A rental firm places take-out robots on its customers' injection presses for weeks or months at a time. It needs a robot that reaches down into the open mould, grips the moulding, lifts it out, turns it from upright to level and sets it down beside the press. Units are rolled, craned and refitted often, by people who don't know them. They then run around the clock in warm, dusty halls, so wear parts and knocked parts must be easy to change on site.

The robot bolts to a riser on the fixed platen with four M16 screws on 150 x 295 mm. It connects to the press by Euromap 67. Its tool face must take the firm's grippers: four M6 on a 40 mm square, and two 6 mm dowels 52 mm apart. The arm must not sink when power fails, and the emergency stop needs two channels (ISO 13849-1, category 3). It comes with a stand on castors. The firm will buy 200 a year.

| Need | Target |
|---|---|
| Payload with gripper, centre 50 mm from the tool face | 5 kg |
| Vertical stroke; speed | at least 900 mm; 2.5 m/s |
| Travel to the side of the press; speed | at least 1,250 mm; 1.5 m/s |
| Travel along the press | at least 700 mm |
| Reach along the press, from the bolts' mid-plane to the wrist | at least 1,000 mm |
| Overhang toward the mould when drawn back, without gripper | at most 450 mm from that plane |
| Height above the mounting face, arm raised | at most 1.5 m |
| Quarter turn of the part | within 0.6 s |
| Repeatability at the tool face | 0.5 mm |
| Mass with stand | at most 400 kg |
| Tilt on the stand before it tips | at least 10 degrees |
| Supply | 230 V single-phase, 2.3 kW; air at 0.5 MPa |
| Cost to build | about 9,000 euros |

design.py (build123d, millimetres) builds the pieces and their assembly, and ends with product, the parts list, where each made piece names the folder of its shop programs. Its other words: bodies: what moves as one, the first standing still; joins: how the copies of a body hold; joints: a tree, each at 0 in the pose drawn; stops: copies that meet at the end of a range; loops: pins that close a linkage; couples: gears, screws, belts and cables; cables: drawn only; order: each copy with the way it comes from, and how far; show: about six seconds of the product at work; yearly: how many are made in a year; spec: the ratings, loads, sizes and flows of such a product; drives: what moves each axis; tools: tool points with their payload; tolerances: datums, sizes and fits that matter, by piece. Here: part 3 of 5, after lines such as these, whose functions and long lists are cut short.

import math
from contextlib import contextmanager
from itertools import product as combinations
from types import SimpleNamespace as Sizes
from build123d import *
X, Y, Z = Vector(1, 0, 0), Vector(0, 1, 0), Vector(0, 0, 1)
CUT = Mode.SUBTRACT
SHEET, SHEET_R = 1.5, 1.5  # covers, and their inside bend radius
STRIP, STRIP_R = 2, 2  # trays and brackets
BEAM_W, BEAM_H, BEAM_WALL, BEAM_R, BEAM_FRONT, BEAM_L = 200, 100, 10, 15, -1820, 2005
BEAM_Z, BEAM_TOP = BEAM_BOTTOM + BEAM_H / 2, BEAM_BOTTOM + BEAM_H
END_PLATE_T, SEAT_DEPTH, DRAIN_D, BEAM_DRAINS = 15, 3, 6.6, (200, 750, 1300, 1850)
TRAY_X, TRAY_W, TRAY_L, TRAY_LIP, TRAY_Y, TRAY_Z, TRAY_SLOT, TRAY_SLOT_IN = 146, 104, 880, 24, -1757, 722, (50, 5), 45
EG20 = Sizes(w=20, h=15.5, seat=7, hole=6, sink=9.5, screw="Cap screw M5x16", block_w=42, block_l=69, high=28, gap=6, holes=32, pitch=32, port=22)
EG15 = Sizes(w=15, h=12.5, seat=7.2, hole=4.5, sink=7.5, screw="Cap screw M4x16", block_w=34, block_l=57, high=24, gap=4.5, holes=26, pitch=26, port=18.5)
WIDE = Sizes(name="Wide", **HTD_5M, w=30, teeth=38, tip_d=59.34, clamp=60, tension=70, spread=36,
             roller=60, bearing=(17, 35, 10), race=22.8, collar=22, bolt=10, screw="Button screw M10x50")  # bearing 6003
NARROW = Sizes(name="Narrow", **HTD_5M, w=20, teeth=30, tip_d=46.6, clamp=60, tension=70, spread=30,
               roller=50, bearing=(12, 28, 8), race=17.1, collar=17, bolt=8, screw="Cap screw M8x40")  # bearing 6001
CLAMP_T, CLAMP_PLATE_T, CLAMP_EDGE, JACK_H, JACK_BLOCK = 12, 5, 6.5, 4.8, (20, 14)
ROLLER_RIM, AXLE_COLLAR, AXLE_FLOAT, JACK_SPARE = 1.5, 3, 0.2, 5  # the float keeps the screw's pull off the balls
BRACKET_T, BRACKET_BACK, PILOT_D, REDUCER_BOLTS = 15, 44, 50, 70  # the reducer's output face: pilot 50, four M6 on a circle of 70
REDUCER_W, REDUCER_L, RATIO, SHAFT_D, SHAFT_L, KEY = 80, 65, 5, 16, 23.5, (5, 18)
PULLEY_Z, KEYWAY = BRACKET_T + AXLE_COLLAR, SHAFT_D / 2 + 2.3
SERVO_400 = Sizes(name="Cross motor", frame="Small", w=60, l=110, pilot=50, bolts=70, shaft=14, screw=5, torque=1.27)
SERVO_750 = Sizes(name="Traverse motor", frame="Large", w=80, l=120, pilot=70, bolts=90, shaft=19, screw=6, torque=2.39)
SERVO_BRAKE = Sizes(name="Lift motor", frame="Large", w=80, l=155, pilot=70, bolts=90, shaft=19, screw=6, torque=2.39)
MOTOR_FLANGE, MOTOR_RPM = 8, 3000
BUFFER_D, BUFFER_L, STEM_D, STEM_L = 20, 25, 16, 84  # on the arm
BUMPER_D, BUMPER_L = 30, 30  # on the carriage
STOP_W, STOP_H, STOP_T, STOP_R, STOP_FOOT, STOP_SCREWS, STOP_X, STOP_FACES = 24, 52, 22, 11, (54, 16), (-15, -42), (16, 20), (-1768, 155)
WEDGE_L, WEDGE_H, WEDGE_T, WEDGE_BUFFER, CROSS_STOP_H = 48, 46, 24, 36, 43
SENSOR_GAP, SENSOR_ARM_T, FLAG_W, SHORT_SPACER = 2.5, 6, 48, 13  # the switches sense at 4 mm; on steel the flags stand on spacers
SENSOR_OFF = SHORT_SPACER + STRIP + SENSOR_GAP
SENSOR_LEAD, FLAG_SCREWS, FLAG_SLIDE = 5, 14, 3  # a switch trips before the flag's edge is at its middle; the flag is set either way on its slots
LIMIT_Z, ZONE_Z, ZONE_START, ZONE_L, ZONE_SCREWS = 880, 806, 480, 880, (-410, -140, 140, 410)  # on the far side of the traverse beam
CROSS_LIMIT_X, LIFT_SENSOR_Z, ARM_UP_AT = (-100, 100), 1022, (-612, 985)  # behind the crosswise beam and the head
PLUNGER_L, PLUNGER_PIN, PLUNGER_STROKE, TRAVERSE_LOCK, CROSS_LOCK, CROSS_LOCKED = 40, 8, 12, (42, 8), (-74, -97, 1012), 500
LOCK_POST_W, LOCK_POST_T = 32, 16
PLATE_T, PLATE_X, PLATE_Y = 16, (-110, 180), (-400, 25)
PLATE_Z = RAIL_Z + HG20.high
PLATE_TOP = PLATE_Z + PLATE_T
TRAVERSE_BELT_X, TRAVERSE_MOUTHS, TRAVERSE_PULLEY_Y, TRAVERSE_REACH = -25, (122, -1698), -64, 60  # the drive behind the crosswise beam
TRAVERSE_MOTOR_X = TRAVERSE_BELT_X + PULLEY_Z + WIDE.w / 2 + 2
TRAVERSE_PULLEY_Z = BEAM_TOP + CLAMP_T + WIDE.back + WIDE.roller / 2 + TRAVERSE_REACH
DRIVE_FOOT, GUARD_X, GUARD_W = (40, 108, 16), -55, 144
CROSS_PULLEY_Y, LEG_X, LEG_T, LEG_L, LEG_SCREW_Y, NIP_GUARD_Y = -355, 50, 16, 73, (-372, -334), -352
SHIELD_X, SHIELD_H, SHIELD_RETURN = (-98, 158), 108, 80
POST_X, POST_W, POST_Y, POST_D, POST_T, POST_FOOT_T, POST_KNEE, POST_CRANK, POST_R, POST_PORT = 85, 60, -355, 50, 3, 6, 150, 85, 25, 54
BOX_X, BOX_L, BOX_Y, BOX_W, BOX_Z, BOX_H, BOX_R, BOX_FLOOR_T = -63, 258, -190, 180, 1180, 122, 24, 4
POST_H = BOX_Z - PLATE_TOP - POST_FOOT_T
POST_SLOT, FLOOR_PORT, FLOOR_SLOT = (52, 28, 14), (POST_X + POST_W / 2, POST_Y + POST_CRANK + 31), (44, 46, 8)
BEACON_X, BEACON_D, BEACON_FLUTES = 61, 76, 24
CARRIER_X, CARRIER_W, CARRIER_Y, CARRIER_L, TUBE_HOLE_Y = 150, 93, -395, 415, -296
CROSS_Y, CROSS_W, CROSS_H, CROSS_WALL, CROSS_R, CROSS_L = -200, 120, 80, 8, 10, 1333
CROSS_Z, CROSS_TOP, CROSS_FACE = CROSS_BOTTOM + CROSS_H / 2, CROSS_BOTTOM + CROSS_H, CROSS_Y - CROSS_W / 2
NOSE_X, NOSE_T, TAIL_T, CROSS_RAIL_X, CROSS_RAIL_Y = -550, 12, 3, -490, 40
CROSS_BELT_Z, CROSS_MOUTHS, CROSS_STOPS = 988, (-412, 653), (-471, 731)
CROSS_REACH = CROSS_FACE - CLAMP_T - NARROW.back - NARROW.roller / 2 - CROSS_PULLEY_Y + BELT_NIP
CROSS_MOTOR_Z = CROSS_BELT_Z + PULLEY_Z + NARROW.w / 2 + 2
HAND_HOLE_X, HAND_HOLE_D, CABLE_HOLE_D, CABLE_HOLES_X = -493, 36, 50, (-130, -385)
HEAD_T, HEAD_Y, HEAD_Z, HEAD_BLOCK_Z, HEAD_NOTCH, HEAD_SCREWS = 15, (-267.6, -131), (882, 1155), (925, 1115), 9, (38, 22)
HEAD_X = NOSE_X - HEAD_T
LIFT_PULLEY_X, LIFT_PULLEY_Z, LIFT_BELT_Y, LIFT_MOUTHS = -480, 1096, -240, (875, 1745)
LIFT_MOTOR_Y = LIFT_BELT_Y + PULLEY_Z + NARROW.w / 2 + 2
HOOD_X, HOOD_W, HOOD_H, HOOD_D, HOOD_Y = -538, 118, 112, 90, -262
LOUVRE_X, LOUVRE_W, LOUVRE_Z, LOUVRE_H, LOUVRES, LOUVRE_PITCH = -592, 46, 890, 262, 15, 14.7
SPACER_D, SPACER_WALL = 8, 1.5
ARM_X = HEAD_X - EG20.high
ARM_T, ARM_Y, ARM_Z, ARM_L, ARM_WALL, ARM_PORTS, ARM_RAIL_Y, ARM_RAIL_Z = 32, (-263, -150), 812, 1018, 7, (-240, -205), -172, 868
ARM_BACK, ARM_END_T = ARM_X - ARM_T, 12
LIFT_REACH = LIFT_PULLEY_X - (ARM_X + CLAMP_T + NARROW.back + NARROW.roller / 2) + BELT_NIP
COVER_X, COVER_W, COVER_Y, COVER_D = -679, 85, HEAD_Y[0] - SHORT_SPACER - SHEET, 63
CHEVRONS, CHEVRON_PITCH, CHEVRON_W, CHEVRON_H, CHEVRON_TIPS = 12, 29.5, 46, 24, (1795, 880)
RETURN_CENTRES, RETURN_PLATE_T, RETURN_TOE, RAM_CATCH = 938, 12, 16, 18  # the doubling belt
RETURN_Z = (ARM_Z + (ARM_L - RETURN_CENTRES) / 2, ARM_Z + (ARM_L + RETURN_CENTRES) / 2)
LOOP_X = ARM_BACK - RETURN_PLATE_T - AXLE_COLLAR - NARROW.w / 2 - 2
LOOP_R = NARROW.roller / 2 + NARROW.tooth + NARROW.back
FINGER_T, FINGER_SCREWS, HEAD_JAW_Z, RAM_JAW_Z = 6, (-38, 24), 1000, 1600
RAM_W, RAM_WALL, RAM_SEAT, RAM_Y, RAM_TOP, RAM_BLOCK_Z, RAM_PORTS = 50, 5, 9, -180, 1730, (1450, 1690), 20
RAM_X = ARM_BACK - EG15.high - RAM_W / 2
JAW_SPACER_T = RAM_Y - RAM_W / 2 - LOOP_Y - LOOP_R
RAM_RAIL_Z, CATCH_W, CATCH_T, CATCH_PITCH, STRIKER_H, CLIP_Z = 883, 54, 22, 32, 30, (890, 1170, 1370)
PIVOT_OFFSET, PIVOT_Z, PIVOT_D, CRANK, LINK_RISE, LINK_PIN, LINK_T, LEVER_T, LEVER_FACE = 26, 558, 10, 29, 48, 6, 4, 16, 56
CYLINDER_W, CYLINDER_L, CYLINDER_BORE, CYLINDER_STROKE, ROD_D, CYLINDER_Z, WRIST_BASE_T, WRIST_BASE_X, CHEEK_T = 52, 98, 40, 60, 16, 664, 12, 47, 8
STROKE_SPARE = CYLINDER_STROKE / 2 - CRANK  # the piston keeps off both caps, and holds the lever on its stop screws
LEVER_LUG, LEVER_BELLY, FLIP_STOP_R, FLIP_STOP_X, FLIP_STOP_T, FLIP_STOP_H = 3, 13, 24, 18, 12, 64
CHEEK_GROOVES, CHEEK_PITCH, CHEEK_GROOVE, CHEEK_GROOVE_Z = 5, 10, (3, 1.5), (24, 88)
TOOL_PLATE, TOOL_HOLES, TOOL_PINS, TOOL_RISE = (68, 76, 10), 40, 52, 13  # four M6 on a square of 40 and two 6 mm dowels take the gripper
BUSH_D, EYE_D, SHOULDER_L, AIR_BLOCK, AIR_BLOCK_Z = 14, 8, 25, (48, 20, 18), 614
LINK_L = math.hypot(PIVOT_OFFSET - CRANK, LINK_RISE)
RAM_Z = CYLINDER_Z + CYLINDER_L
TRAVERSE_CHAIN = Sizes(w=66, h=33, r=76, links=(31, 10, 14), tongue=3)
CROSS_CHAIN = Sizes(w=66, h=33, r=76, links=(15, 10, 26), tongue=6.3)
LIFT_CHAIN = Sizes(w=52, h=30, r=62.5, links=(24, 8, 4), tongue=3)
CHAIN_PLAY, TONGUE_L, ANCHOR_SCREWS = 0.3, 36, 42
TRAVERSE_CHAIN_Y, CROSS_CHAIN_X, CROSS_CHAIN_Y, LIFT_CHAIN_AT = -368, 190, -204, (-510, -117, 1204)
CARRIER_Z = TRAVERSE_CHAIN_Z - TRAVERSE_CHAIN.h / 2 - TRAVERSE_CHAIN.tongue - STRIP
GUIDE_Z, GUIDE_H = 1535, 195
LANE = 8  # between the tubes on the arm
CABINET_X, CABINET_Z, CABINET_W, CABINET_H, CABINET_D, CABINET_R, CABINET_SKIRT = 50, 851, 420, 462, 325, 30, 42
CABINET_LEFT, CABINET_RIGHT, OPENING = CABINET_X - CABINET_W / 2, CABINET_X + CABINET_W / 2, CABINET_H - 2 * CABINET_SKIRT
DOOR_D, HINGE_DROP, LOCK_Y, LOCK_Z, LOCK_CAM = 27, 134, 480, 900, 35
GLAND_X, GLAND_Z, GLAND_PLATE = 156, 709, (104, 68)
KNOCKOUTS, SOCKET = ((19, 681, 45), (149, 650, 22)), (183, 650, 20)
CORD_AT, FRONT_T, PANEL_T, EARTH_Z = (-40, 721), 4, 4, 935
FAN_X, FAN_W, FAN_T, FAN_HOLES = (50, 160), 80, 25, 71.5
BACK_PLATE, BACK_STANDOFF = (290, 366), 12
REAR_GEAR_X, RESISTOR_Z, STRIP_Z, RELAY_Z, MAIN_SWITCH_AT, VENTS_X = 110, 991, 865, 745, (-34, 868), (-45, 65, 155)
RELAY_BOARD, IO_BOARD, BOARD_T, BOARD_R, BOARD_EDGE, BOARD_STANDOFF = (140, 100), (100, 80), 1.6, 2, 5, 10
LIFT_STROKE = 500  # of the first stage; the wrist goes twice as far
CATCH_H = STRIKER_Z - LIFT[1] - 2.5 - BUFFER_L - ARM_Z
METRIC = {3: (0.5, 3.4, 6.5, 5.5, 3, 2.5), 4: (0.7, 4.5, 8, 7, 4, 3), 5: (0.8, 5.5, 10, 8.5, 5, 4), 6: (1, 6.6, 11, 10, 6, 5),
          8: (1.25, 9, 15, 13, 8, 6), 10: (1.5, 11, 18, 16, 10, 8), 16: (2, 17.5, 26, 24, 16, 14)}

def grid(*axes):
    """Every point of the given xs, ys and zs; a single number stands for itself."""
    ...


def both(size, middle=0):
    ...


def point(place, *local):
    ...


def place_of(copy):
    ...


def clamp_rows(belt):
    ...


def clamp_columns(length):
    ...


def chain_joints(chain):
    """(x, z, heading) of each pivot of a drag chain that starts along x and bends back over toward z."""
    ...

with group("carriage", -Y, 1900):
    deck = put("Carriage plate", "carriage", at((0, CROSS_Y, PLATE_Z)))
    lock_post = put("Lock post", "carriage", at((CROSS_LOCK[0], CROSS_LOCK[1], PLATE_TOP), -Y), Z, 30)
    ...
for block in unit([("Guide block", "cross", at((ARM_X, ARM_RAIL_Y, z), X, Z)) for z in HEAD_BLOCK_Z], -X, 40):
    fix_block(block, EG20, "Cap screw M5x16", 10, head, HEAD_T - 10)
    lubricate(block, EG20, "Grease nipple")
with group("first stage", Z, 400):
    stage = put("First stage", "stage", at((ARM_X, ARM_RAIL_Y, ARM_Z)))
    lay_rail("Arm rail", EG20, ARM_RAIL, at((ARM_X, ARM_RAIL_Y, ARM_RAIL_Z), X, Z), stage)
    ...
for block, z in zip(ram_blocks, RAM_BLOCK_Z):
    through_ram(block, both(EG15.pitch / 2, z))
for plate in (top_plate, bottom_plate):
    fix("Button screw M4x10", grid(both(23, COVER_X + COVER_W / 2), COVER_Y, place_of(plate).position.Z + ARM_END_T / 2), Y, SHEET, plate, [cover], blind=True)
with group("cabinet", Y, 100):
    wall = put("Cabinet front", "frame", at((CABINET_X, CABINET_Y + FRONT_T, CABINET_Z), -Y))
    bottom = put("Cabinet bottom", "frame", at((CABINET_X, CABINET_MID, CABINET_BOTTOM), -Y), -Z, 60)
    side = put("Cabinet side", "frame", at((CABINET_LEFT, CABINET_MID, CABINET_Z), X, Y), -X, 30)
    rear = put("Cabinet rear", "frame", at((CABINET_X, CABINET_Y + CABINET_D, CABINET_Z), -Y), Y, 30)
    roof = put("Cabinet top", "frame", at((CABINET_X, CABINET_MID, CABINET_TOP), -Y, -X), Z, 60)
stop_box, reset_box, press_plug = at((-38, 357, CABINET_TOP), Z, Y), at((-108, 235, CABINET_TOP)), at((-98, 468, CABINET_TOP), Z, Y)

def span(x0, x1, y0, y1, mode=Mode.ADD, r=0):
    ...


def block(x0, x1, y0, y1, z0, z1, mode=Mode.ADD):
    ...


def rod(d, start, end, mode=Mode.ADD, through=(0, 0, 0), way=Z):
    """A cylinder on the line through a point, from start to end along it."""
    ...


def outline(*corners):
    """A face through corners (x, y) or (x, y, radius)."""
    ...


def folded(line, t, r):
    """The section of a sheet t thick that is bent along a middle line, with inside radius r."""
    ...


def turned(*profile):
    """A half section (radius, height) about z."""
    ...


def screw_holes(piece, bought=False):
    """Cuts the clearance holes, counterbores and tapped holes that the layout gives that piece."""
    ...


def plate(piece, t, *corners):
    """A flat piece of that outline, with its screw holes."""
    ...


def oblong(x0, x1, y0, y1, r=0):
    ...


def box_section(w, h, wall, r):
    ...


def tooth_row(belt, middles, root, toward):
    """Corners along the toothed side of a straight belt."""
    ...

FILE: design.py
def make_doubling_belt():
    length, root = RETURN_CENTRES, LOOP_R - NARROW.back
    with BuildPart() as part:
        with BuildSketch():
            with Locations((length / 2, 0)):
                SlotCenterToCenter(length, 2 * LOOP_R)
                Rectangle(length, 2 * root, mode=CUT)
            with Locations((0, 0.58), (length, 0.58)):  # round the rollers the belt is drawn without teeth, lying on their treads
                Circle(NARROW.roller / 2 + 0.6, mode=CUT)
            for side, jaw in ((1, HEAD_JAW_Z + LIFT_STROKE / 2), (-1, RAM_JAW_Z - LIFT_STROKE / 2)):  # no teeth are drawn where the jaws travel
                middles = [x for x in range(15, length - 10, NARROW.pitch) if abs(RETURN_Z[0] + x - jaw) > LIFT_STROKE / 2 + 45]
                add(outline((length, side * (root + 1)), (0, side * (root + 1)), (0, side * root), *tooth_row(NARROW, middles, side * root, -side), (length, side * root)))
        extrude(amount=NARROW.w)
    return part.part


def clamp_outline(belt, length):
    return outline(*oblong(0, length, *both(belt.w / 2 + 2 * CLAMP_EDGE), 2))


def tension_slots(belt):
    first, _, last = clamp_columns(belt.tension)
    with BuildSketch() as slots:
        with Locations(*grid((first, last), clamp_rows(belt), 0)):
            SlotOverall(14, METRIC[5][1])
    return slots.sketch


def clamp_base(piece, belt, length):
    with BuildPart() as part:
        extrude(clamp_outline(belt, length), CLAMP_T, dir=Z)
        with BuildSketch(Plane.XY.offset(CLAMP_T)):
            with Locations((length / 2, 0)), GridLocations(belt.pitch, 0, length // belt.pitch, 1):
                SlotCenterToCenter(belt.w, belt.groove, rotation=90)
        extrude(amount=-belt.tooth, mode=CUT)
        if length == belt.tension:
            extrude(tension_slots(belt), CLAMP_T, mode=CUT)
        screw_holes(piece)
    return part.part


def clamp_plate(piece, belt, length):
    with BuildPart() as part:
        extrude(clamp_outline(belt, length), CLAMP_PLATE_T, dir=Z)
        if length == belt.tension:
            extrude(tension_slots(belt), CLAMP_PLATE_T, mode=CUT)
        screw_holes(piece)
    return part.part


def pulley_outline(belt):
    """Corners round a length of toothed pulley bar."""
    tip, half = belt.tip_d / 2, belt.groove / 2
    groove = ((tip - 0.1, -half - 0.3), (tip - belt.tooth * 0.7, -half * 0.8), (tip - belt.tooth - 0.1, 0), (tip - belt.tooth * 0.7, half * 0.8), (tip - 0.1, half + 0.3))
    corners = [Vector(x, y).rotate(Axis.Z, 360 * k / belt.teeth) for k in range(belt.teeth) for x, y in groove]
    return [(round(c.X, 3), round(c.Y, 3)) for c in corners]


def pulley(belt):
    with BuildPart() as part:
        extrude(outline(*pulley_outline(belt)), belt.w + 4, dir=Z)
        revolve(turned((0, 0), (SHAFT_D / 2 + 0.5, 0), (SHAFT_D / 2, 0.5), (SHAFT_D / 2, belt.w + 4), (0, belt.w + 4)), Axis.Z, mode=CUT)
        block(0, KEYWAY, -KEY[0] / 2, KEY[0] / 2, 0, belt.w + 4, CUT)  # keyway, DIN 6885
    return part.part


def roller_profile(belt):
    (_, outside, deep), wide, tread = belt.bearing, belt.w + 4, belt.roller / 2
    seat, land = outside / 2 - 0.006, outside / 2 - 2  # N7
    half = [(land, deep), (seat, deep), (seat, 0.5), (seat + 0.5, 0), (tread + ROLLER_RIM, 0), (tread + ROLLER_RIM, 1.5), (tread, 1.5)]
    return half + [(r, wide - z) for r, z in half[::-1]]


def axle_profile(belt):
    end, bore, collar, seat = AXLE_COLLAR + belt.w + 4 + AXLE_FLOAT, belt.bolt / 2 + 0.25, belt.collar / 2, belt.bearing[0] / 2 + 0.003  # k5
    return [(bore, 0), (collar, 0), (collar, AXLE_COLLAR), (seat, AXLE_COLLAR), (seat, end - 0.5), (seat - 0.5, end), (bore, end)]


def spun(profile):
    with BuildPart() as part:
        revolve(turned(*profile), Axis.Z)
    return part.part


def ring(bore, outside, length):
    return spun([(bore / 2, 0), (outside / 2, 0), (outside / 2, length), (bore / 2, length)])


def make_wide_clamp():
    return clamp_base("Wide clamp", WIDE, WIDE.clamp)


def make_wide_tension_clamp():
    return clamp_base("Wide tension clamp", WIDE, WIDE.tension)


def make_wide_clamp_plate():
    return clamp_plate("Wide clamp plate", WIDE, WIDE.clamp)


def make_wide_tension_plate():
    return clamp_plate("Wide tension plate", WIDE, WIDE.tension)


def make_wide_jack_block():
    return plate("Wide jack block", JACK_BLOCK[1], *oblong(0, JACK_BLOCK[0], *both(WIDE.w / 2 + 2 * CLAMP_EDGE), 2))


def make_wide_pulley():
    return pulley(WIDE)


def make_wide_roller():
    return spun(roller_profile(WIDE))


def make_wide_axle():
    return spun(axle_profile(WIDE))


def make_narrow_clamp():
    return clamp_base("Narrow clamp", NARROW, NARROW.clamp)


def make_narrow_tension_clamp():
    return clamp_base("Narrow tension clamp", NARROW, NARROW.tension)


def make_narrow_clamp_plate():
    return clamp_plate("Narrow clamp plate", NARROW, NARROW.clamp)


def make_narrow_tension_plate():
    return clamp_plate("Narrow tension plate", NARROW, NARROW.tension)


def make_narrow_jack_block():
    return plate("Narrow jack block", JACK_BLOCK[1], *oblong(0, JACK_BLOCK[0], *both(NARROW.w / 2 + 2 * CLAMP_EDGE), 2))


def make_narrow_pulley():
    return pulley(NARROW)


def make_narrow_roller():
    return spun(roller_profile(NARROW))


def make_narrow_axle():
    return spun(axle_profile(NARROW))


def make_head_jaw():
    return clamp_base("Head jaw", NARROW, NARROW.clamp)


def make_pulley_washer():
    return ring(METRIC[5][1], 24, STRIP)


def make_key():
    with BuildPart() as part:
        with BuildSketch(Plane.YZ):
            SlotOverall(KEY[1], KEY[0], rotation=90)
        extrude(amount=KEY[0])
    return part.part


def make_wide_bearing_inner_ring():
    return ring(WIDE.bearing[0], WIDE.race, WIDE.bearing[2])


def make_wide_bearing_outer_ring():
    return ring(WIDE.race + 0.1, *WIDE.bearing[1:])


def make_narrow_bearing_inner_ring():
    return ring(NARROW.bearing[0], NARROW.race, NARROW.bearing[2])


def make_narrow_bearing_outer_ring():
    return ring(NARROW.race + 0.1, *NARROW.bearing[1:])


def reducer(piece, motor):
    with BuildPart() as part:
        square = outline(*oblong(*both(REDUCER_W / 2), *both(REDUCER_W / 2), 5))
        extrude(square, 22, dir=-Z)
        extrude(Plane.XY.offset(-REDUCER_L) * square, 24, dir=Z)
        rod(REDUCER_W - 4, 24 - REDUCER_L, -22)
        rod(PILOT_D - 0.03, 0, 3)
        rod(22.1, -30, 3, CUT)
        rod(44, -38.1, -29.9, CUT)
        rod(30.1, -REDUCER_L, -38, CUT)
        rod(motor.pilot, -REDUCER_L, 3 - REDUCER_L, CUT)
        rod(6, 0, REDUCER_W, CUT, (0, 0, 14 - REDUCER_L), X)  # the key reaches the hub's screw here
        screw_holes(piece, bought=True)
    return part.part


def reducer_input(piece, motor):
    with BuildPart() as part:
        rod(30, 4 - REDUCER_L, -38.5)
        rod(motor.shaft, -REDUCER_L, -40, CUT)
        rod(4, 0, 15, CUT, (0, 0, 14 - REDUCER_L), X)
    return part.part


def make_large_reducer():
    return reducer("Large reducer", SERVO_750)


def make_small_reducer():
    return reducer("Small reducer", SERVO_400)


def make_large_reducer_input():
    return reducer_input("Large reducer input", SERVO_750)


def make_small_reducer_input():
    return reducer_input("Small reducer input", SERVO_400)


def make_reducer_output():
    with BuildPart() as part:
        end = PULLEY_Z + SHAFT_L
        revolve(turned((0, -38), (21, -38), (21, -30), (11, -30), (11, PULLEY_Z), (SHAFT_D / 2, PULLEY_Z), (SHAFT_D / 2, end - 0.5), (SHAFT_D / 2 - 0.5, end), (0, end)), Axis.Z)
        add(Pos(SHAFT_D / 2 - 3, 0, PULLEY_Z + SHAFT_L / 2) * make_key(), mode=CUT)
        screw_holes("Reducer output", bought=True)
    return part.part


def servo(motor):
    half, bolt = motor.w / 2, motor.bolts / math.sqrt(8)
    with BuildPart() as part:
        extrude(outline(*oblong(-half, half, -half, half, 4)), MOTOR_FLANGE, dir=-Z)
        with BuildSketch(Plane.XY.offset(-MOTOR_FLANGE)):
            Rectangle(motor.w, motor.w)
            with GridLocations(2 * half + 2, 2 * half + 2, 2, 2):
                RectangleRounded(2 * (half - bolt + 6.5), 2 * (half - bolt + 6.5), 5, mode=CUT)
        extrude(amount=MOTOR_FLANGE + 22 - motor.l)
        rod(motor.w - 6, -motor.l, 22 - motor.l)  # encoder cap
        rod(motor.pilot - 0.03, 0, 3)
        block(half - 1, half + 14, -11, 11, 30 - motor.l, 56 - motor.l)  # keyed plug for power and brake
        block(half - 6, half + 10, -9, 9, 3 - motor.l, 20 - motor.l)  # keyed plug for the encoder
        rod(motor.shaft + 0.1, -20, 3, CUT)
        rod(motor.w * 0.55 + 1, -60.1, -19.9, CUT)
        screw_holes(motor.name, bought=True)
    return part.part


def servo_shaft(motor):
    with BuildPart() as part:
        rod(motor.shaft, -20, 24)
        rod(motor.w * 0.55, -60, -20)
    return part.part


def make_traverse_motor():
    return servo(SERVO_750)


def make_cross_motor():
    return servo(SERVO_400)


def make_lift_motor():
    return servo(SERVO_BRAKE)


def make_traverse_motor_shaft():
    return servo_shaft(SERVO_750)


def make_lift_motor_shaft():
    return servo_shaft(SERVO_BRAKE)


def make_cross_motor_shaft():
    return servo_shaft(SERVO_400)


def drive_bracket(piece, x0, x1, y0, reach):
    with BuildPart() as part:
        extrude(outline(*oblong(x0, x1, y0, reach + 11.5, 4)), BRACKET_T, dir=Z)
        rod(PILOT_D, 0, BRACKET_T, CUT)
        screw_holes(piece)
    return part.part


def make_traverse_drive_bracket():
    return drive_bracket("Traverse drive bracket", *both(GUARD_W / 2 - 6), -BRACKET_BACK, TRAVERSE_REACH)  # it closes the guard's open side


def make_traverse_guard():
    """Over the traverse pulley and its idlers; two tongues reach through the carriage plate and straddle the belt"""
    side, half, drop, bend = GUARD_W / 2 - SHEET / 2, SHEET / 2, TRAVERSE_PULLEY_Z + BRACKET_BACK - PLATE_TOP - 2, SHEET + SHEET_R
    tongue, length, belt = drop + PLATE_TOP - BEAM_TOP - 2, TRAVERSE_MOTOR_X - GUARD_X, TRAVERSE_BELT_X - GUARD_X
    with BuildPart() as part:
        extrude(Plane.XY.offset(bend + 1) * folded([(-side, -tongue), (-side, half), (side, half), (side, -tongue)], SHEET, SHEET_R), length - bend - 1, dir=Z)
        for ends in ((0, 7), (length - 4, length)):
            block(*both(GUARD_W), -tongue, -drop, *ends, CUT)
        block(*both(GUARD_W), -tongue, CLAMP_T + WIDE.back - tongue, *both(WIDE.w / 2 + 3, belt), CUT)
        extrude(Plane.YZ * folded([(-drop, half), (half, half), (half, bend + 2)], SHEET, SHEET_R), GUARD_W / 2 - bend - 1, both=True)
        screw_holes("Traverse guard")
    return part.part


def make_cross_drive_bracket():
    return drive_bracket("Cross drive bracket", *both(LEG_X + LEG_T / 2), -41, CROSS_REACH)


def make_lift_drive_bracket():
    return drive_bracket("Lift drive bracket", CROSS_TOP - LIFT_PULLEY_Z, CROSS_TOP + HOOD_H - SHEET - LIFT_PULLEY_Z, -50, LIFT_REACH)


def make_traverse_drive_foot():
    return plate("Traverse drive foot", DRIVE_FOOT[2], *oblong(0, DRIVE_FOOT[0], *both(DRIVE_FOOT[1] / 2), 2))


def make_cross_drive_leg():
    return plate("Cross drive leg", LEG_T, *oblong(0, LEG_L, 0, CROSS_MOTOR_Z - BRACKET_T - PLATE_TOP))


def make_nip_guard():
    """Keeps fingers from the crosswise pulley and its idlers; notched for the belt"""
    tip, belt, top = CROSS_FACE - 4 - NIP_GUARD_Y, CROSS_FACE - CLAMP_T - 6 - NIP_GUARD_Y, CROSS_MOTOR_Z - BRACKET_T - 1 - PLATE_TOP
    ledge = CROSS_BELT_Z - NARROW.w / 2 - 4 - PLATE_TOP
    return plate("Nip guard", SHEET, (-8, 1, 2), (tip, 1, 2), (tip, ledge, 2), (belt, ledge, 2), (belt, top, 2), (-8, top, 2))


def traverse_stop_side():
    """Its foot reaches under the carriage, so that the screws stand in line with the blow."""
    toe, high = STOP_FOOT
    return outline((-toe, 0), (STOP_T, 0), (STOP_T, STOP_H), (0, STOP_H), (0, high, 6.5), (-toe, high))


def make_traverse_stop():
    half = STOP_W / 2
    with BuildPart() as part:
        extrude(traverse_stop_side(), half, both=True)
        extrude(Plane.YZ * outline((0, -half), (STOP_H, -half, STOP_R), (STOP_H, half, STOP_R), (0, half)), STOP_FOOT[0], both=True, mode=Mode.INTERSECT)
        screw_holes("Traverse stop")
    return part.part


def wedge_stop(piece, high):
    with BuildPart() as part:
        extrude(outline((0, 0), (WEDGE_L, 0), (WEDGE_L, 10), (14, high), (0, high)), WEDGE_T / 2, both=True)
        screw_holes(piece)
    return part.part


def make_wedge_stop():
    return wedge_stop("Wedge stop", WEDGE_H)


def make_cross_stop():
    return wedge_stop("Cross stop", CROSS_STOP_H)


def make_buffer():
    return spun([(0, -6), (2.5, -6), (2.5, 0), (BUFFER_D / 2, 0), (BUFFER_D / 2, BUFFER_L, 2), (0, BUFFER_L)])


def make_carriage_buffer():
    return spun([(0, -10), (4, -10), (4, 0), (BUMPER_D / 2, 0), (BUMPER_D / 2, BUMPER_L, 3), (0, BUMPER_L)])


def make_buffer_stem():
    with BuildPart() as part:
        rod(STEM_D, 0, STEM_L)
        screw_holes("Buffer stem")
    return part.part


def make_proximity_switch():
    with BuildPart() as part:
        block(-36, 0, -9, 9, 0, 18)
        screw_holes("Proximity switch", bought=True)
    return part.part


def make_sensor_flag():
    with BuildPart() as part:
        with BuildSketch():
            add(outline(*oblong(*both(FLAG_W / 2), -7, 46, 2)))
            with Locations(*grid(both(FLAG_SCREWS), 0, 0)):
                SlotCenterToCenter(2 * FLAG_SLIDE, METRIC[4][1], mode=CUT)
        extrude(amount=STRIP, dir=Z)
    return part.part


def make_zone_cam():
    return plate("Zone cam", STRIP, *oblong(*both(ZONE_L / 2), -7, 34, 2))


def make_sensor_arm():
    return plate("Sensor arm", SENSOR_ARM_T, *oblong(-142, 8, -14, 20, 2))


def make_switch_plate():
    inner, low = -BEAM_W / 2 - SENSOR_OFF - 2 - PLATE_X[0], ZONE_Z - 12 - PLATE_Z
    return plate("Switch plate", SENSOR_ARM_T, (inner - 26, low, 2), (inner, low, 2), (inner, -14, 3), (inner + 14, 0, 3), (26, 0, 2), (26, PLATE_T, 2), (inner - 26, PLATE_T, 2))


def make_arm_up_bracket():
    return plate("Arm-up bracket", SENSOR_ARM_T, *oblong(ARM_UP_AT[0] - HEAD_X - HEAD_T / 2 + 2, HEAD_T / 2, -14, 14, 2))


def make_arm_up_flag():
    """It reaches over the tubes on the second stage"""
    half, over = STRIP / 2, RAM_W / 2 + 15
    face, tip = ARM_UP_AT[0] - SENSOR_GAP - RAM_X + RAM_W / 2 - half, HEAD_Y[1] + SENSOR_ARM_T + 19 - RAM_Y
    with BuildPart() as part:
        extrude(folded([(-half, 2), (-half, over), (face, over), (face, tip)], STRIP, STRIP_R), 14, both=True)
        screw_holes("Arm-up flag")
    return part.part


def make_sensor_hub():
    with BuildPart() as part:
        extrude(outline(*oblong(-30, 30, -12, 12, 3)), 18, dir=Z)
        for spot in grid((-15, -5, 5, 15), 0, 0):
            rod(8, 18, 24, through=spot)
        screw_holes("Sensor hub", bought=True)
    return part.part


def make_lock_post():
    return plate("Lock post", LOCK_POST_T, *oblong(*both(LOCK_POST_W / 2), 0, CROSS_LOCK[2] + 16 - PLATE_TOP, 2))


def make_plunger_body():
    with BuildPart() as part:
        with BuildSketch():
            RegularPolygon(9.5, 6, major_radius=False, rotation=30)
        extrude(amount=8)
        rod(16, -PLUNGER_L, 0)
        rod(PLUNGER_PIN + 0.05, -PLUNGER_L, 8, CUT)
        rod(11.1, -4 - PLUNGER_STROKE - 4.05, -3.95, CUT)
    return part.part


def make_plunger_pin():
    pin, knob = PLUNGER_PIN / 2, 8.1 + PLUNGER_STROKE
    return spun([(0, -PLUNGER_L), (pin - 1, -PLUNGER_L), (pin, 1 - PLUNGER_L), (pin, -8), (5.5, -8), (5.5, -4), (pin, -4), (pin, knob), (8, knob), (8, knob + 8), (12.5, knob + 12), (12.5, knob + 20, 3), (0, knob + 20)])


# ================================================================ Drag chains


def drag_chain(piece, chain):
    half, joints = chain.h / 2, [(Vector(x, z), Vector(math.cos(t), math.sin(t))) for x, z, t in chain_joints(chain)]
    outer, inner = [], []
    for k, (here, way) in enumerate(joints):
        up, seam = Z.cross(way), 0 < k < len(joints) - 1
        outer += [here - up * half - way, here - up * (half - 2), here - up * half + way] if seam else [here - up * half]
        inner += [here + up * half - way * 2, here + up * (half - 6), here + up * half + way * 2] if seam else [here + up * half]
    with BuildPart() as part:
        side = outline(*[(p.X, p.Y) for p in outer + inner[::-1]])
        for y in (chain.w / 2, 5 - chain.w / 2):
            extrude(Plane.XZ.offset(-y) * side, 5, dir=-Y)
        bars = []
        for (a, _), (b, _) in zip(joints, joints[1:]):
            way, middle = (b - a).normalized(), (a + b) / 2
            for spot in (middle + Z.cross(way) * (half - 1.7), middle - Z.cross(way) * (half - 1.7)):
                bars.append(Plane((spot.X, 0, spot.Y), x_dir=(way.X, 0, way.Y), z_dir=Y))
        with Locations(*bars):
            Box(11, 3, chain.w - 2)
        block(-TONGUE_L, 0, -chain.w / 2, chain.w / 2, half, half + chain.tongue)
        for y in (chain.w / 2 - 5, -chain.w / 2):
            block(-12, 0, y, y + 5, -half, half)
        screw_holes(piece, bought=True)
    return part.part


def make_traverse_chain():
    return drag_chain("Traverse chain", TRAVERSE_CHAIN)


def make_cross_chain():
    return drag_chain("Cross chain", CROSS_CHAIN)


def make_lift_chain():
    return drag_chain("Lift chain", LIFT_CHAIN)


def make_chain_anchor():
    inside, high = CROSS_CHAIN.w / 2 + CHAIN_PLAY, CROSS_CHAIN.h + 2 * CHAIN_PLAY
    with BuildPart() as part:
        block(-11, 11, -ANCHOR_SCREWS - 5, ANCHOR_SCREWS + 5, 0, 4)
        block(-11, 11, -inside - 3, inside + 3, 0, high + 2)
        block(-11, 11, -inside, inside, 0, high, CUT)
        screw_holes("Chain anchor", bought=True)
    return part.part


def make_lift_chain_end():
    inside, t = LIFT_CHAIN.w / 2 + CHAIN_PLAY, LIFT_CHAIN.tongue
    with BuildPart() as part:
        block(0, TONGUE_L, -inside, inside, 0, t)
        for y in (inside, -inside - t):  # its cheeks take the last link between them
            block(-12, 12, y, y + t, 0, t + LIFT_CHAIN.h)
        screw_holes("Lift chain end", bought=True)
    return part.part


# ================================================================ Carriage


def make_carriage_plate():
    (left, right), (front, rear) = PLATE_X, (y - CROSS_Y for y in PLATE_Y)
    with BuildPart() as part:
        extrude(outline((left, front, 4), (right, front, 4), (right, 100, 4), (right - 35, 100, 12), (right - 35, rear, 4), (left, rear, 4)), PLATE_T, dir=Z)
        middle = TRAVERSE_PULLEY_Y - CROSS_Y  # the traverse idlers reach down through this window
        extrude(outline(*oblong(TRAVERSE_BELT_X - 28, TRAVERSE_MOTOR_X + 1, *both(GUARD_W / 2 + 2, middle), 9)), PLATE_T, dir=Z, mode=CUT)
        screw_holes("Carriage plate")
    return part.part


def make_chain_carrier():
    high, half, lip, clear = PLATE_Z - CARRIER_Z, STRIP / 2, 39, STRIP + STRIP_R + 1
    with BuildPart() as part:
        extrude(folded([(38, high - half), (-half, high - half), (-half, half), (half - CARRIER_W, half), (half - CARRIER_W, lip)], STRIP, STRIP_R), CARRIER_L, dir=Z)
        block(-clear, 40, high - 22, high, 290, CARRIER_L, CUT)
        rod(28, 0, STRIP, CUT, (CARRIER_X - TRAY_X - TRAY_W / 2 - 10, 0, TUBE_HOLE_Y - CARRIER_Y), Y)  # the vacuum tubes go down here
        block(-CARRIER_W, clear - CARRIER_W, 0, lip, 0, 42, CUT)
        face = Plane((-CARRIER_W, 0, 0), x_dir=Z, z_dir=-X)
        extrude(face * outline((42, clear + 2), (58, lip), (42, lip)), STRIP, dir=X, mode=CUT)
        with BuildSketch(face):
            with Locations((236, 22)), GridLocations(19, 0, 17, 1):
                SlotOverall(24, 4, rotation=50)
        extrude(amount=-STRIP, mode=CUT)
        screw_holes("Chain carrier")
    return part.part


def vacuum_module(piece):
    with BuildPart() as part:
        block(-35, 28, -10, 10, 0, 18)
        rod(16, 28, 56, through=(0, 0, 9), way=X)
        rod(11, -43, -35, through=(0, 0, 9), way=X)
        screw_holes(piece, bought=True)
    return part.part


def make_vacuum_ejector():
    return vacuum_module("Vacuum ejector")


def make_vacuum_filter():
    return vacuum_module("Vacuum filter")


def make_carriage_cover():
    wide, half = SHIELD_X[1] - SHIELD_X[0], SHEET / 2
    with BuildPart() as part:
        extrude(folded([(wide, half), (half, half), (half, SHIELD_RETURN)], SHEET, SHEET_R), SHIELD_H, dir=Z)
        fillet(part.edges().filter_by(Axis.Y).group_by(Axis.X)[-1].sort_by(Axis.Z)[-1], 8)
        screw_holes("Carriage cover")
    return part.part


POST_LEAN = POST_CRANK / (POST_H - POST_KNEE)
POST_BACK_KNEE = POST_KNEE - 11


def post_strip(y, knee, inward):
    shift = inward * POST_T / 2
    bend = knee - shift * math.tan(math.atan(POST_LEAN) / 2)
    with BuildPart() as part:
        extrude(folded([(y + shift, 0), (y + shift, bend), (y + shift + (POST_H - 2 - bend) * POST_LEAN, POST_H - 2)], POST_T, POST_R), POST_W - 2 * POST_T, dir=Z)
    return part.part


def make_post_front():
    return post_strip(0, POST_KNEE, 1)


def make_post_back():
    return post_strip(POST_D, POST_BACK_KNEE, -1)


def make_post_side():
    with BuildPart() as part:
        extrude(outline((0, 0), (POST_D, 0), (POST_D, POST_BACK_KNEE, POST_R), (POST_D + (POST_H - POST_BACK_KNEE) * POST_LEAN, POST_H), (POST_CRANK, POST_H), (0, POST_KNEE, POST_R + POST_T)), POST_T, dir=Z)
        with BuildSketch():
            with Locations((POST_D / 2, POST_PORT)):
                SlotOverall(*POST_SLOT[:2], rotation=90)  # the cables enter here
        extrude(amount=POST_T, mode=CUT)
    return part.part


def make_post_foot():
    return plate("Post foot", POST_FOOT_T, *oblong(-22, POST_W + 24, -28, POST_D + 18, 4))


def make_box_floor():
    side, half, gap = BOX_W / 2 - SHEET - BOX_FLOOR_T / 2, BOX_FLOOR_T / 2, SHEET + 0.2
    with BuildPart() as part:
        extrude(Plane.XY.offset(gap) * folded([(-side, 25), (-side, half), (side, half), (side, 25)], BOX_FLOOR_T, BOX_FLOOR_T), BOX_L - 2 * gap, dir=Z)
        with BuildSketch(Plane.XZ):
            with Locations((FLOOR_PORT[1] - BOX_Y, FLOOR_PORT[0] - BOX_X)):
                RectangleRounded(*FLOOR_SLOT)  # the cables come up out of the post
        extrude(amount=-BOX_FLOOR_T, mode=CUT)
        screw_holes("Box floor")
    return part.part


def edge_grommet(slot, t):
    """Lines a slot in a sheet t thick; its lip lies on z = 0."""
    long, wide, r = slot
    with BuildPart() as part:
        for grow, z0, z1, mode in ((1.5, 0, 1.5, Mode.ADD), (0.2, -t - 1, 0, Mode.ADD), (-1.2, -t - 1, 1.5, CUT)):
            with BuildSketch(Plane.XY.offset(z0)):
                RectangleRounded(long + 2 * grow, wide + 2 * grow, r + grow) if 2 * r < wide else SlotOverall(long + 2 * grow, wide + 2 * grow)
            extrude(amount=z1 - z0, mode=mode)
    return part.part


def make_port_grommet():
    return edge_grommet(POST_SLOT, POST_T)


def make_floor_grommet():
    return edge_grommet(FLOOR_SLOT, BOX_FLOOR_T)


def make_box_cover():
    side, top = BOX_W / 2 - SHEET / 2, BOX_H - SHEET / 2
    with BuildPart() as part:
        extrude(folded([(-side, 0), (-side, top), (side, top), (side, 0)], SHEET, BOX_R), BOX_L, dir=Z)
        with BuildSketch(Plane((-BOX_W / 2, 48, 127), x_dir=Z, z_dir=-X)):
            with GridLocations(29, 0, 6, 1):
                SlotOverall(34, 2.5, rotation=50)
                with Locations((-7.5, 8), (7.5, -8)):
                    SlotOverall(12, 2.5, rotation=50)
        extrude(amount=-SHEET, mode=CUT)
        rod(10, BOX_H - SHEET, BOX_H, CUT, (0, 0, BEACON_X - BOX_X), Y)
        screw_holes("Box cover")
    return part.part


def box_end(piece, notch):
    side, top = BOX_W / 2 - SHEET, BOX_H - SHEET
    return plate(piece, SHEET, (-side, 0), *notch, (side, 0), (side, top, BOX_R), (-side, top, BOX_R))


def make_box_end():
    return box_end("Box end", [])


def make_box_chain_end():
    left, right = both(CROSS_CHAIN.w / 2 + 3, CROSS_CHAIN_Y - BOX_Y)
    return box_end("Box chain end", [(left, 0), (left, 54, 2), (right, 54, 2), (right, 0)])


def make_beacon_base():
    with BuildPart() as part:
        rod(BEACON_D, 0, 17)
        screw_holes("Beacon base", bought=True)
    return part.part


def make_beacon_lens():
    r = BEACON_D / 2
    with BuildPart() as part:
        revolve(turned((r - 3, 17), (r, 17), (r, 21), (r - 1, 21), (r - 2, 47, 8), (0, 51), (0, 48), (r - 5, 44, 6)), Axis.Z)
        with BuildSketch(Plane.XY.offset(23)):
            with PolarLocations(r, BEACON_FLUTES):
                Circle(2.2)
        extrude(amount=24, mode=CUT)
    return part.part


def make_valve_island():
    with BuildPart() as part:
        block(-60, 60, -24, 24, 0, 16)
        with Locations((0, 0, 33)), GridLocations(19, 0, 5, 1):
            Box(18, 46, 34)
            with Locations((0, 10, 24)):
                Box(15, 22, 14)
        screw_holes("Valve island", bought=True)
    return part.part


def board(piece, size):
    return plate(piece, BOARD_T, *oblong(*both(size[0] / 2), *both(size[1] / 2), BOARD_R))


def make_io_board():
    return board("IO board", IO_BOARD)


def make_relay_board():
    return board("Relay board", RELAY_BOARD)


# ================================================================ Crosswise beam and head


CROSS_OPENINGS = [(HAND_HOLE_D, Vector(-CROSS_W / 2, 0, HAND_HOLE_X - NOSE_X - NOSE_T), X),
                  *((CABLE_HOLE_D, Vector(CROSS_CHAIN_Y - CROSS_Y, CROSS_H / 2, x - NOSE_X - NOSE_T), -Y) for x in CABLE_HOLES_X)]  # the arm's cables run inside the beam


CROSS_SHOULDER = CROSS_RAIL_Y - EG20.w / 2  # the rails are pushed against these milled edges


def rail_seats(z0, z1):
    for x0, x1 in ((-CROSS_W, -CROSS_SHOULDER), (CROSS_SHOULDER, CROSS_W)):
        block(x0, x1, -CROSS_H, SEAT_DEPTH - CROSS_H / 2, z0, z1, CUT)


def make_cross_beam():
    with BuildPart() as part:
        extrude(box_section(CROSS_W, CROSS_H, CROSS_WALL, CROSS_R), CROSS_L, dir=Z)
        rail_seats(0, CROSS_L)
        for d, mouth, way in CROSS_OPENINGS:
            rod(d, 0, CROSS_WALL, CUT, mouth, way)
        screw_holes("Cross beam")
    return part.part


def make_nose_plate():
    return plate("Nose plate", NOSE_T, *oblong(*both(CROSS_W / 2), SEAT_DEPTH - CROSS_H / 2, CROSS_H / 2, CROSS_R))


def make_tail_cap():
    return plate("Tail cap", TAIL_T, *oblong(*both(CROSS_W / 2 - SEAT_DEPTH), *both(CROSS_H / 2 - SEAT_DEPTH), CROSS_R - SEAT_DEPTH))

def make_blanking_plug():
    with BuildPart() as part:
        with BuildSketch():
            RegularPolygon(HAND_HOLE_D / 2 + 1.5, 8, major_radius=False, rotation=22.5)
        extrude(amount=2)
        revolve(turned((0, 0), (HAND_HOLE_D / 2 + 0.3, 0), (HAND_HOLE_D / 2 + 0.3, -2 - CROSS_WALL), (HAND_HOLE_D / 2 - 1, -4 - CROSS_WALL), (0, -4 - CROSS_WALL)), Axis.Z)
    return part.part


def make_head_plate():
    (front, rear), (low, high) = (y - CROSS_Y for y in HEAD_Y), (z - CROSS_Z for z in HEAD_Z)
    seat, ledge = LIFT_MOTOR_Y - CROSS_Y, CROSS_H / 2 - 8
    left, right = both(BUFFER_D / 2 + 9, ARM_RAIL_Y - CROSS_Y)  # the lower buffer strikes in this notch
    notch = (left - HEAD_NOTCH, low, 3), (left, low + HEAD_NOTCH, 7), (right, low + HEAD_NOTCH, 7), (right + HEAD_NOTCH, low, 3)
    return plate("Head plate", HEAD_T, (front, low, 3), *notch, (rear, low, 3), (rear, high, 3), (seat, high, 3), (seat, ledge, 7), (front, ledge, 3))


def make_pulley_hood():
    left, low, half, bend = HOOD_X - LIFT_PULLEY_X, CROSS_TOP + 1 - LIFT_PULLEY_Z, SHEET / 2, SHEET + SHEET_R
    right, top = left + HOOD_W, low + HOOD_H - 1
    with BuildPart() as part:
        extrude(Plane.YZ.offset(left) * folded([(low, -half), (top - half, -half), (top - half, -HOOD_D)], SHEET, SHEET_R), HOOD_W - bend, dir=X)
        extrude(Plane.XZ.offset(-low) * folded([(left, -half), (right - half, -half), (right - half, -HOOD_D)], SHEET, SHEET_R), HOOD_H - 1 - bend, dir=Y)
        block(left, right, top - SHEET, top, -HOOD_D, -bend - 1)
        block(right - SHEET, right, low, top - SHEET - 0.3, -HOOD_D, -bend - 1)
        block(HEAD_X - LIFT_PULLEY_X, left, -8, 8, -SHEET, 0)
        with BuildSketch():
            with PolarLocations(28.5, 10, 18):
                SlotOverall(17, 2.5)
        extrude(amount=-SHEET, mode=CUT)
        screw_holes("Pulley hood")
    return part.part


def make_louvre_plate():
    with BuildPart() as part:
        with BuildSketch():
            span(0, LOUVRE_W, 0, LOUVRE_H, r=2)
            with Locations((15, LOUVRE_H / 2)), GridLocations(0, LOUVRE_PITCH, 1, LOUVRES):
                SlotOverall(20, 2.2, rotation=-38, mode=CUT)
        extrude(amount=SHEET)
        screw_holes("Louvre plate")
    return part.part


LONG_SPACER = HOOD_Y - COVER_Y - SHEET


def make_short_spacer():
    return ring(SPACER_D - 2 * SPACER_WALL, SPACER_D, SHORT_SPACER)


def make_long_spacer():
    return ring(SPACER_D - 2 * SPACER_WALL, SPACER_D, LONG_SPACER)


def make_belt_finger():
    tip, root, half = LOOP_X - NARROW.w / 2 - 2 * CLAMP_EDGE - HEAD_X - HEAD_T / 2, HEAD_T / 2, NARROW.clamp / 2
    low, high = FINGER_SCREWS[0] - 8, FINGER_SCREWS[1] + 8
    return plate("Belt finger", FINGER_T, (tip, -half, 2), (tip / 2, -half, 4), (-root, low, 4), (root, low, 2), (root, high, 2), (tip, high, 2))


def make_chain_angle():
    upright = LIFT_CHAIN_AT[0] - LIFT_CHAIN.h / 2 - LIFT_CHAIN.tongue - HEAD_X - STRIP / 2
    with BuildPart() as part:
        extrude(Plane.XY.offset(-LIFT_CHAIN.w / 2) * folded([(0, STRIP / 2), (upright, STRIP / 2), (upright, LIFT_CHAIN_AT[2] - HEAD_Z[1] - 2)], STRIP, STRIP_R), LIFT_CHAIN.w + 15, dir=Z)
        screw_holes("Chain angle")
    return part.part


# ================================================================ Vertical arm and wrist


def first_stage_section():
    """Extruded: thick faces for the rails' screws, and two webs with screw ports."""
    front, rear = (y - ARM_RAIL_Y for y in ARM_Y)
    first, second = (y - ARM_RAIL_Y for y in ARM_PORTS)
    with BuildSketch() as section:
        span(-ARM_T, 0, front, rear, r=1)
        for y0, y1 in ((front + 3, first - 5.5), (first + 5.5, second - 5.5), (second + 5.5, rear - 5)):
            span(ARM_WALL - ARM_T, -ARM_WALL, y0, y1, CUT, r=0.5)
        with Locations((-ARM_T / 2, first), (-ARM_T / 2, second)):
            Circle(2.5, mode=CUT)
    return section.sketch


def second_stage_section():
    """Extruded: a groove down each face, a screw port in each corner, and flat seats inside for the heads of the blocks' screws."""
    inside = RAM_W - 2 * RAM_WALL
    with BuildSketch() as section:
        RectangleRounded(RAM_W, RAM_W, 1.5)
        for wide, deep in ((RAM_W - 2 * RAM_SEAT, EG15.holes + 8), (22, inside), (inside, EG15.holes - 10)):
            Rectangle(wide, deep, mode=CUT)
        with PolarLocations(RAM_W / 2, 4):
            Rectangle(3, 5, mode=CUT)
        with GridLocations(2 * RAM_PORTS, 2 * RAM_PORTS, 2, 2):
            Circle(2.1, mode=CUT)
    return section.sketch


def make_first_stage():
    with BuildPart() as part:
        extrude(first_stage_section(), ARM_L)
        screw_holes("First stage")
    return part.part


def make_second_stage():
    with BuildPart() as part:
        extrude(second_stage_section(), RAM_TOP - RAM_Z)
        screw_holes("Second stage")
    return part.part


def make_arm_end_plate():
    left, front = COVER_X + SHEET - ARM_X, COVER_Y + SHEET - ARM_RAIL_Y
    return plate("Arm end plate", ARM_END_T, (left, front, 3), (13, front, 3), (13, 27, 3), (-ARM_T - RAM_CATCH, 27, 3), (-ARM_T - RAM_CATCH, front + COVER_D - SHEET, 7), (left, front + COVER_D - SHEET, 3))


def make_catch_block():
    return plate("Catch block", CATCH_T, *oblong(*both(CATCH_W / 2), 0, CATCH_H, 2))


def make_striker():
    """It straddles the rail, and the lower guide block backs it."""
    half, slot, floor = CATCH_W / 2, EG15.w / 2 + 1.5, EG15.high - EG15.h - 1.5
    return plate("Striker", STRIKER_H, (0, -half, 2), (CATCH_T, -half, 2), (CATCH_T, -slot, 1), (floor, -slot, 4.5), (floor, slot, 4.5), (CATCH_T, slot, 1), (CATCH_T, half, 2), (0, half, 2))


def make_tube_holder():
    with BuildPart() as part:
        block(-STRIP, 0, 2, RAM_W / 2 + 10, -12, 12)
        block(0, RAM_W - 3, RAM_W / 2 + 0.2, RAM_W / 2 + 10, -6, 6)
        for k in range(-2, 3):
            rod(6.2, -6, 6, CUT, (RAM_W / 2 + LANE * k, RAM_W / 2 + 5, 0))
        screw_holes("Tube holder", bought=True)
    return part.part


def make_return_plate():
    with BuildPart() as part:
        with BuildSketch():
            span(-RETURN_TOE, 64, -20.5, 20.5, r=4)
            with Locations((45, -12), (45, 12)):
                SlotOverall(16, METRIC[6][1], mode=CUT)  # drawn along these, the plates tension the doubling belt
        extrude(amount=RETURN_PLATE_T)
        screw_holes("Return plate")
    return part.part


def make_arm_cover():
    half, w, h, slit = SHEET / 2, CHEVRON_W / 2, CHEVRON_H, 3.2
    with BuildPart() as part:
        extrude(folded([(COVER_W, half), (half, half), (half, COVER_D)], SHEET, SHEET_R), ARM_L + 2 * ARM_END_T, dir=Z)
        for tip, up in zip(CHEVRON_TIPS, (1, -1)):
            with BuildSketch(Plane.XZ):
                with Locations(*[(COVER_W / 2, tip - ARM_Z + ARM_END_T - up * k * CHEVRON_PITCH) for k in range(CHEVRONS)]):
                    add(outline((0, 0), (w, -up * h), (w - slit / 2, -up * (h + slit / 2)), (0, -up * slit), (slit / 2 - w, -up * (h + slit / 2)), (-w, -up * h)))
            extrude(amount=-SHEET, mode=CUT)
        screw_holes("Arm cover")
    return part.part


def make_jaw_spacer():
    return plate("Jaw spacer", JAW_SPACER_T, *oblong(*both(NARROW.w / 2 + 2 * CLAMP_EDGE), *both(NARROW.clamp / 2), 2))


def make_chain_guide():
    half = STRIP / 2
    back = LIFT_CHAIN_AT[0] - 2 * LIFT_CHAIN.r - LIFT_CHAIN.h / 2 - CHAIN_PLAY - LIFT_CHAIN.tongue - RAM_X - half
    far = LIFT_CHAIN_AT[1] + LIFT_CHAIN.w / 2 + 7 - RAM_Y - RAM_W / 2
    with BuildPart() as part:
        extrude(folded([(-21, half), (back, half), (back, far), (back + 33, far)], STRIP, STRIP_R), GUIDE_H, dir=Z)
        for end, inward in ((0, 22), (GUIDE_H, -22)):
            extrude(Plane.XZ.offset(-far) * outline((back + 11, end), (back + 33, end), (back + 33, end + inward)), STRIP, both=True, mode=CUT)
        screw_holes("Chain guide")
    return part.part


def make_flip_cylinder():
    with BuildPart() as part:
        with BuildSketch():
            RectangleRounded(CYLINDER_W, CYLINDER_W, 3)
            with PolarLocations(CYLINDER_W / 2, 4):
                with Locations((0, -9), (0, 0), (0, 9)):
                    Rectangle(6, 4, mode=CUT)  # grooves for the magnetic switches
        extrude(amount=CYLINDER_L)
        rod(CYLINDER_BORE, 16, 32 + CYLINDER_STROKE, CUT)
        rod(ROD_D + 0.1, 0, 16, CUT)
        for z in (12, CYLINDER_L - 12):
            rod(10, 20, 38, through=(0, 0, z), way=Y)  # push-in flow controls for 6 mm tube
        screw_holes("Flip cylinder", bought=True)
    return part.part


def make_flip_piston():
    top = 32 + CYLINDER_STROKE - STROKE_SPARE
    return spun([(0, -12), (4, -12), (4, -2), (ROD_D / 2, -2), (ROD_D / 2, top - 16), (CYLINDER_BORE / 2 - 0.05, top - 16), (CYLINDER_BORE / 2 - 0.05, top), (0, top)])


def make_wrist_base():
    with BuildPart() as part:
        block(-CYLINDER_W / 2, WRIST_BASE_X, *both(CYLINDER_W / 2), 0, WRIST_BASE_T)
        rod(26, 0, WRIST_BASE_T, CUT)
        screw_holes("Wrist base")
    return part.part


def make_rod_eye():
    half, top = LEVER_T / 2, CYLINDER_Z - 2 - PIVOT_Z - CRANK - LINK_RISE
    with BuildPart() as part:
        extrude(Plane.XZ * outline((-half, top), (-half, -half, half), (half, -half, half), (half, top)), half, both=True)
        rod(EYE_D, -half, half, CUT, way=Y)
        screw_holes("Rod eye")
    return part.part


def make_wrist_lever():
    with BuildPart() as part:
        top = 2 * TOOL_RISE + LEVER_BELLY
        extrude(outline((-LEVER_FACE, -LEVER_BELLY), (11, -LEVER_BELLY, 11), (11, 6, 8), (LEVER_LUG, 14, 7), (LEVER_LUG, 31, 2), (-18, top, 8), (-LEVER_FACE, top)), LEVER_T / 2, both=True)
        rod(PIVOT_D, -LEVER_T, LEVER_T, CUT)
        rod(EYE_D, -LEVER_T, LEVER_T, CUT, (-CRANK, CRANK, 0))
        screw_holes("Wrist lever")
    return part.part


def make_wrist_link():
    with BuildPart() as part:
        with BuildSketch():
            SlotArc(Edge.make_line((0, 0), (LINK_L, 0)), 14)
            with Locations((0, 0), (LINK_L, 0)):
                Circle(LINK_PIN / 2, mode=CUT)
        extrude(amount=LINK_T)
    return part.part


def make_link_bush():
    bore, seat, end = LINK_PIN / 2 + 0.01, EYE_D / 2 + 0.02, 7.5
    return spun([(bore, -end), (seat - 0.3, -end), (seat, 0.6 - end), (seat, end), (bore, end)])


def make_shoulder_screw():
    with BuildPart() as part:
        rod(10, 0, 4.5)
        rod(LINK_PIN - 0.03, -SHOULDER_L, 0)
        rod(5, -SHOULDER_L - 9.5, -SHOULDER_L)
        with BuildSketch(Plane.XY.offset(4.5)):
            RegularPolygon(1.5, 6, major_radius=False)
        extrude(amount=-2.5, mode=CUT)
    return part.part


def make_tool_air_block():
    wide, high, deep = AIR_BLOCK
    with BuildPart() as part:
        block(*both(wide / 2), *both(high / 2), 0, deep)
        for x in both(wide / 3):  # the gripper's vacuum and grip tubes, 6 mm, plug in below
            rod(11, *both(high / 2 + 8), through=(x, 0, deep / 2), way=Y)
        rod(9, *both(high / 2 + 8), through=(0, 0, deep / 2), way=Y)  # M8 socket for its switches
        screw_holes("Tool air block", bought=True)
    return part.part


def make_wrist_cheek():
    left, right, top = -CYLINDER_W / 2 - PIVOT_OFFSET, WRIST_BASE_X - PIVOT_OFFSET, CYLINDER_Z - PIVOT_Z
    back, half = FLIP_STOP_X + FLIP_STOP_T, FLIP_STOP_H / 2
    with BuildPart() as part:
        extrude(outline((left, top), (left, 0, 6), (left + half, -half, 6), (back, -half, 3), (back, half, 8), (right, half + 12, 12), (right, top)), CHEEK_T, dir=Z)
        rod(BUSH_D, 0, CHEEK_T, CUT)
        with BuildSketch(Plane.XY.offset(CHEEK_T)):
            with Locations((-PIVOT_OFFSET, sum(CHEEK_GROOVE_Z) / 2)), GridLocations(CHEEK_PITCH, 0, CHEEK_GROOVES, 1):
                SlotCenterToCenter(CHEEK_GROOVE_Z[1] - CHEEK_GROOVE_Z[0], CHEEK_GROOVE[0], rotation=90)
        extrude(amount=-CHEEK_GROOVE[1], mode=CUT)
        screw_holes("Wrist cheek")
    return part.part


def make_flip_stop():
    return plate("Flip stop", FLIP_STOP_T, *oblong(*both(CYLINDER_W / 2), *both(FLIP_STOP_H / 2), 1))


BUSH_NECK = CYLINDER_W / 2 - LEVER_T / 2 - 0.1
BUSH_PROFILE = [(PIVOT_D / 2 + 0.05, -BUSH_NECK), (8.5, -BUSH_NECK), (8.5, 0), (BUSH_D / 2 + 0.02, 0), (BUSH_D / 2 + 0.02, CHEEK_T - 0.5), (BUSH_D / 2 - 0.3, CHEEK_T), (PIVOT_D / 2 + 0.05, CHEEK_T)]
PIN_END, PIN_R = CYLINDER_W / 2 + CHEEK_T, PIVOT_D / 2 + 0.015
PIN_PROFILE = [(0, -PIN_END), (PIN_R - 0.5, -PIN_END), (PIN_R, 1 - PIN_END), (PIN_R, PIN_END - 1), (PIN_R - 0.5, PIN_END), (0, PIN_END)]


def make_wrist_bush():
    return spun(BUSH_PROFILE)


def make_wrist_pin():
    return spun(PIN_PROFILE)


def make_tool_plate():
    return plate("Tool plate", TOOL_PLATE[2], *oblong(*both(TOOL_PLATE[0] / 2), *both(TOOL_PLATE[1] / 2), 4))


# ================================================================ Cabinet


def cabinet_wall(seam):
    """Fits inside top, bottom and side; notched for the door's return."""
    x, z, r, notch = CABINET_W / 2 - SHEET, CABINET_H / 2 - SHEET, CABINET_R - SHEET, CABINET_W / 2 - DOOR_D - seam
    return outline((-x, -z, r), (x, -z, r), (x, -OPENING / 2), (notch, -OPENING / 2), (notch, OPENING / 2), (x, OPENING / 2), (x, z, r), (-x, z, r))


def make_cabinet_front():
    with BuildPart() as part:
        with BuildSketch():
            add(cabinet_wall(2))
            with Locations((-CABINET_X, -CABINET_Z)):
                span(*both(GLAND_PLATE[0] / 2 - 10, GLAND_X), *both(23, GLAND_Z), CUT, r=3)
                with Locations(SOCKET[:2]):
                    Circle(SOCKET[2] / 2, mode=CUT)
                for x, z, d in KNOCKOUTS:
                    with Locations((x, z)):
                        gap = math.degrees(5.5 / d)  # two bridges hold each knock-out
                        for start in (0, 180):
                            SlotArc(Edge.make_circle(d / 2, start_angle=start + gap, end_angle=start + 180 - gap), 3, mode=CUT)
                        with PolarLocations(d / 2 + 8, 4, 45):
                            Circle(1.7, mode=CUT)
        extrude(amount=FRONT_T)
        screw_holes("Cabinet front")
    return part.part


def make_cabinet_rear():
    with BuildPart() as part:
        with BuildSketch():
            add(cabinet_wall(0))
            catch = CABINET_W / 2 - LOCK_CAM
            span(catch - 5, catch + 0.6, LOCK_Z - CABINET_Z - 32, LOCK_Z - CABINET_Z + 12, CUT)  # the lock's cam catches here
            with Locations(*grid([x - CABINET_X for x in VENTS_X], RESISTOR_Z - CABINET_Z, 0)), GridLocations(0, 12, 1, 7):
                SlotOverall(70, 4, mode=CUT)  # the fans' air leaves here
        extrude(amount=SHEET)
        screw_holes("Cabinet rear")
    return part.part


def cabinet_cap():
    side, half = CABINET_W / 2 - SHEET / 2, SHEET / 2
    return folded([(-side, CABINET_SKIRT), (-side, half), (side, half), (side, CABINET_SKIRT)], SHEET, CABINET_R - SHEET)


def make_cabinet_bottom():
    with BuildPart() as part:
        extrude(cabinet_cap(), CABINET_D / 2, both=True)
        for x in FAN_X:
            rod(FAN_W - 4, 0, SHEET, CUT, (x - CABINET_X, 0, 0), Y)
        screw_holes("Cabinet bottom")
    return part.part


def make_cabinet_top():
    with BuildPart() as part:
        extrude(cabinet_cap(), CABINET_D / 2, both=True)
        rod(14, 0, SHEET, CUT, point(place_of(roof).inverse(), stop_box.position), Y)  # the stop button's leads come up through this
        screw_holes("Cabinet top")
    return part.part


def make_cabinet_side():
    return plate("Cabinet side", SHEET, *oblong(*both(CABINET_D / 2), *both(OPENING / 2)))


def make_back_plate():
    return plate("Back plate", PANEL_T, *oblong(*both(BACK_PLATE[0] / 2), *both(BACK_PLATE[1] / 2), 3))
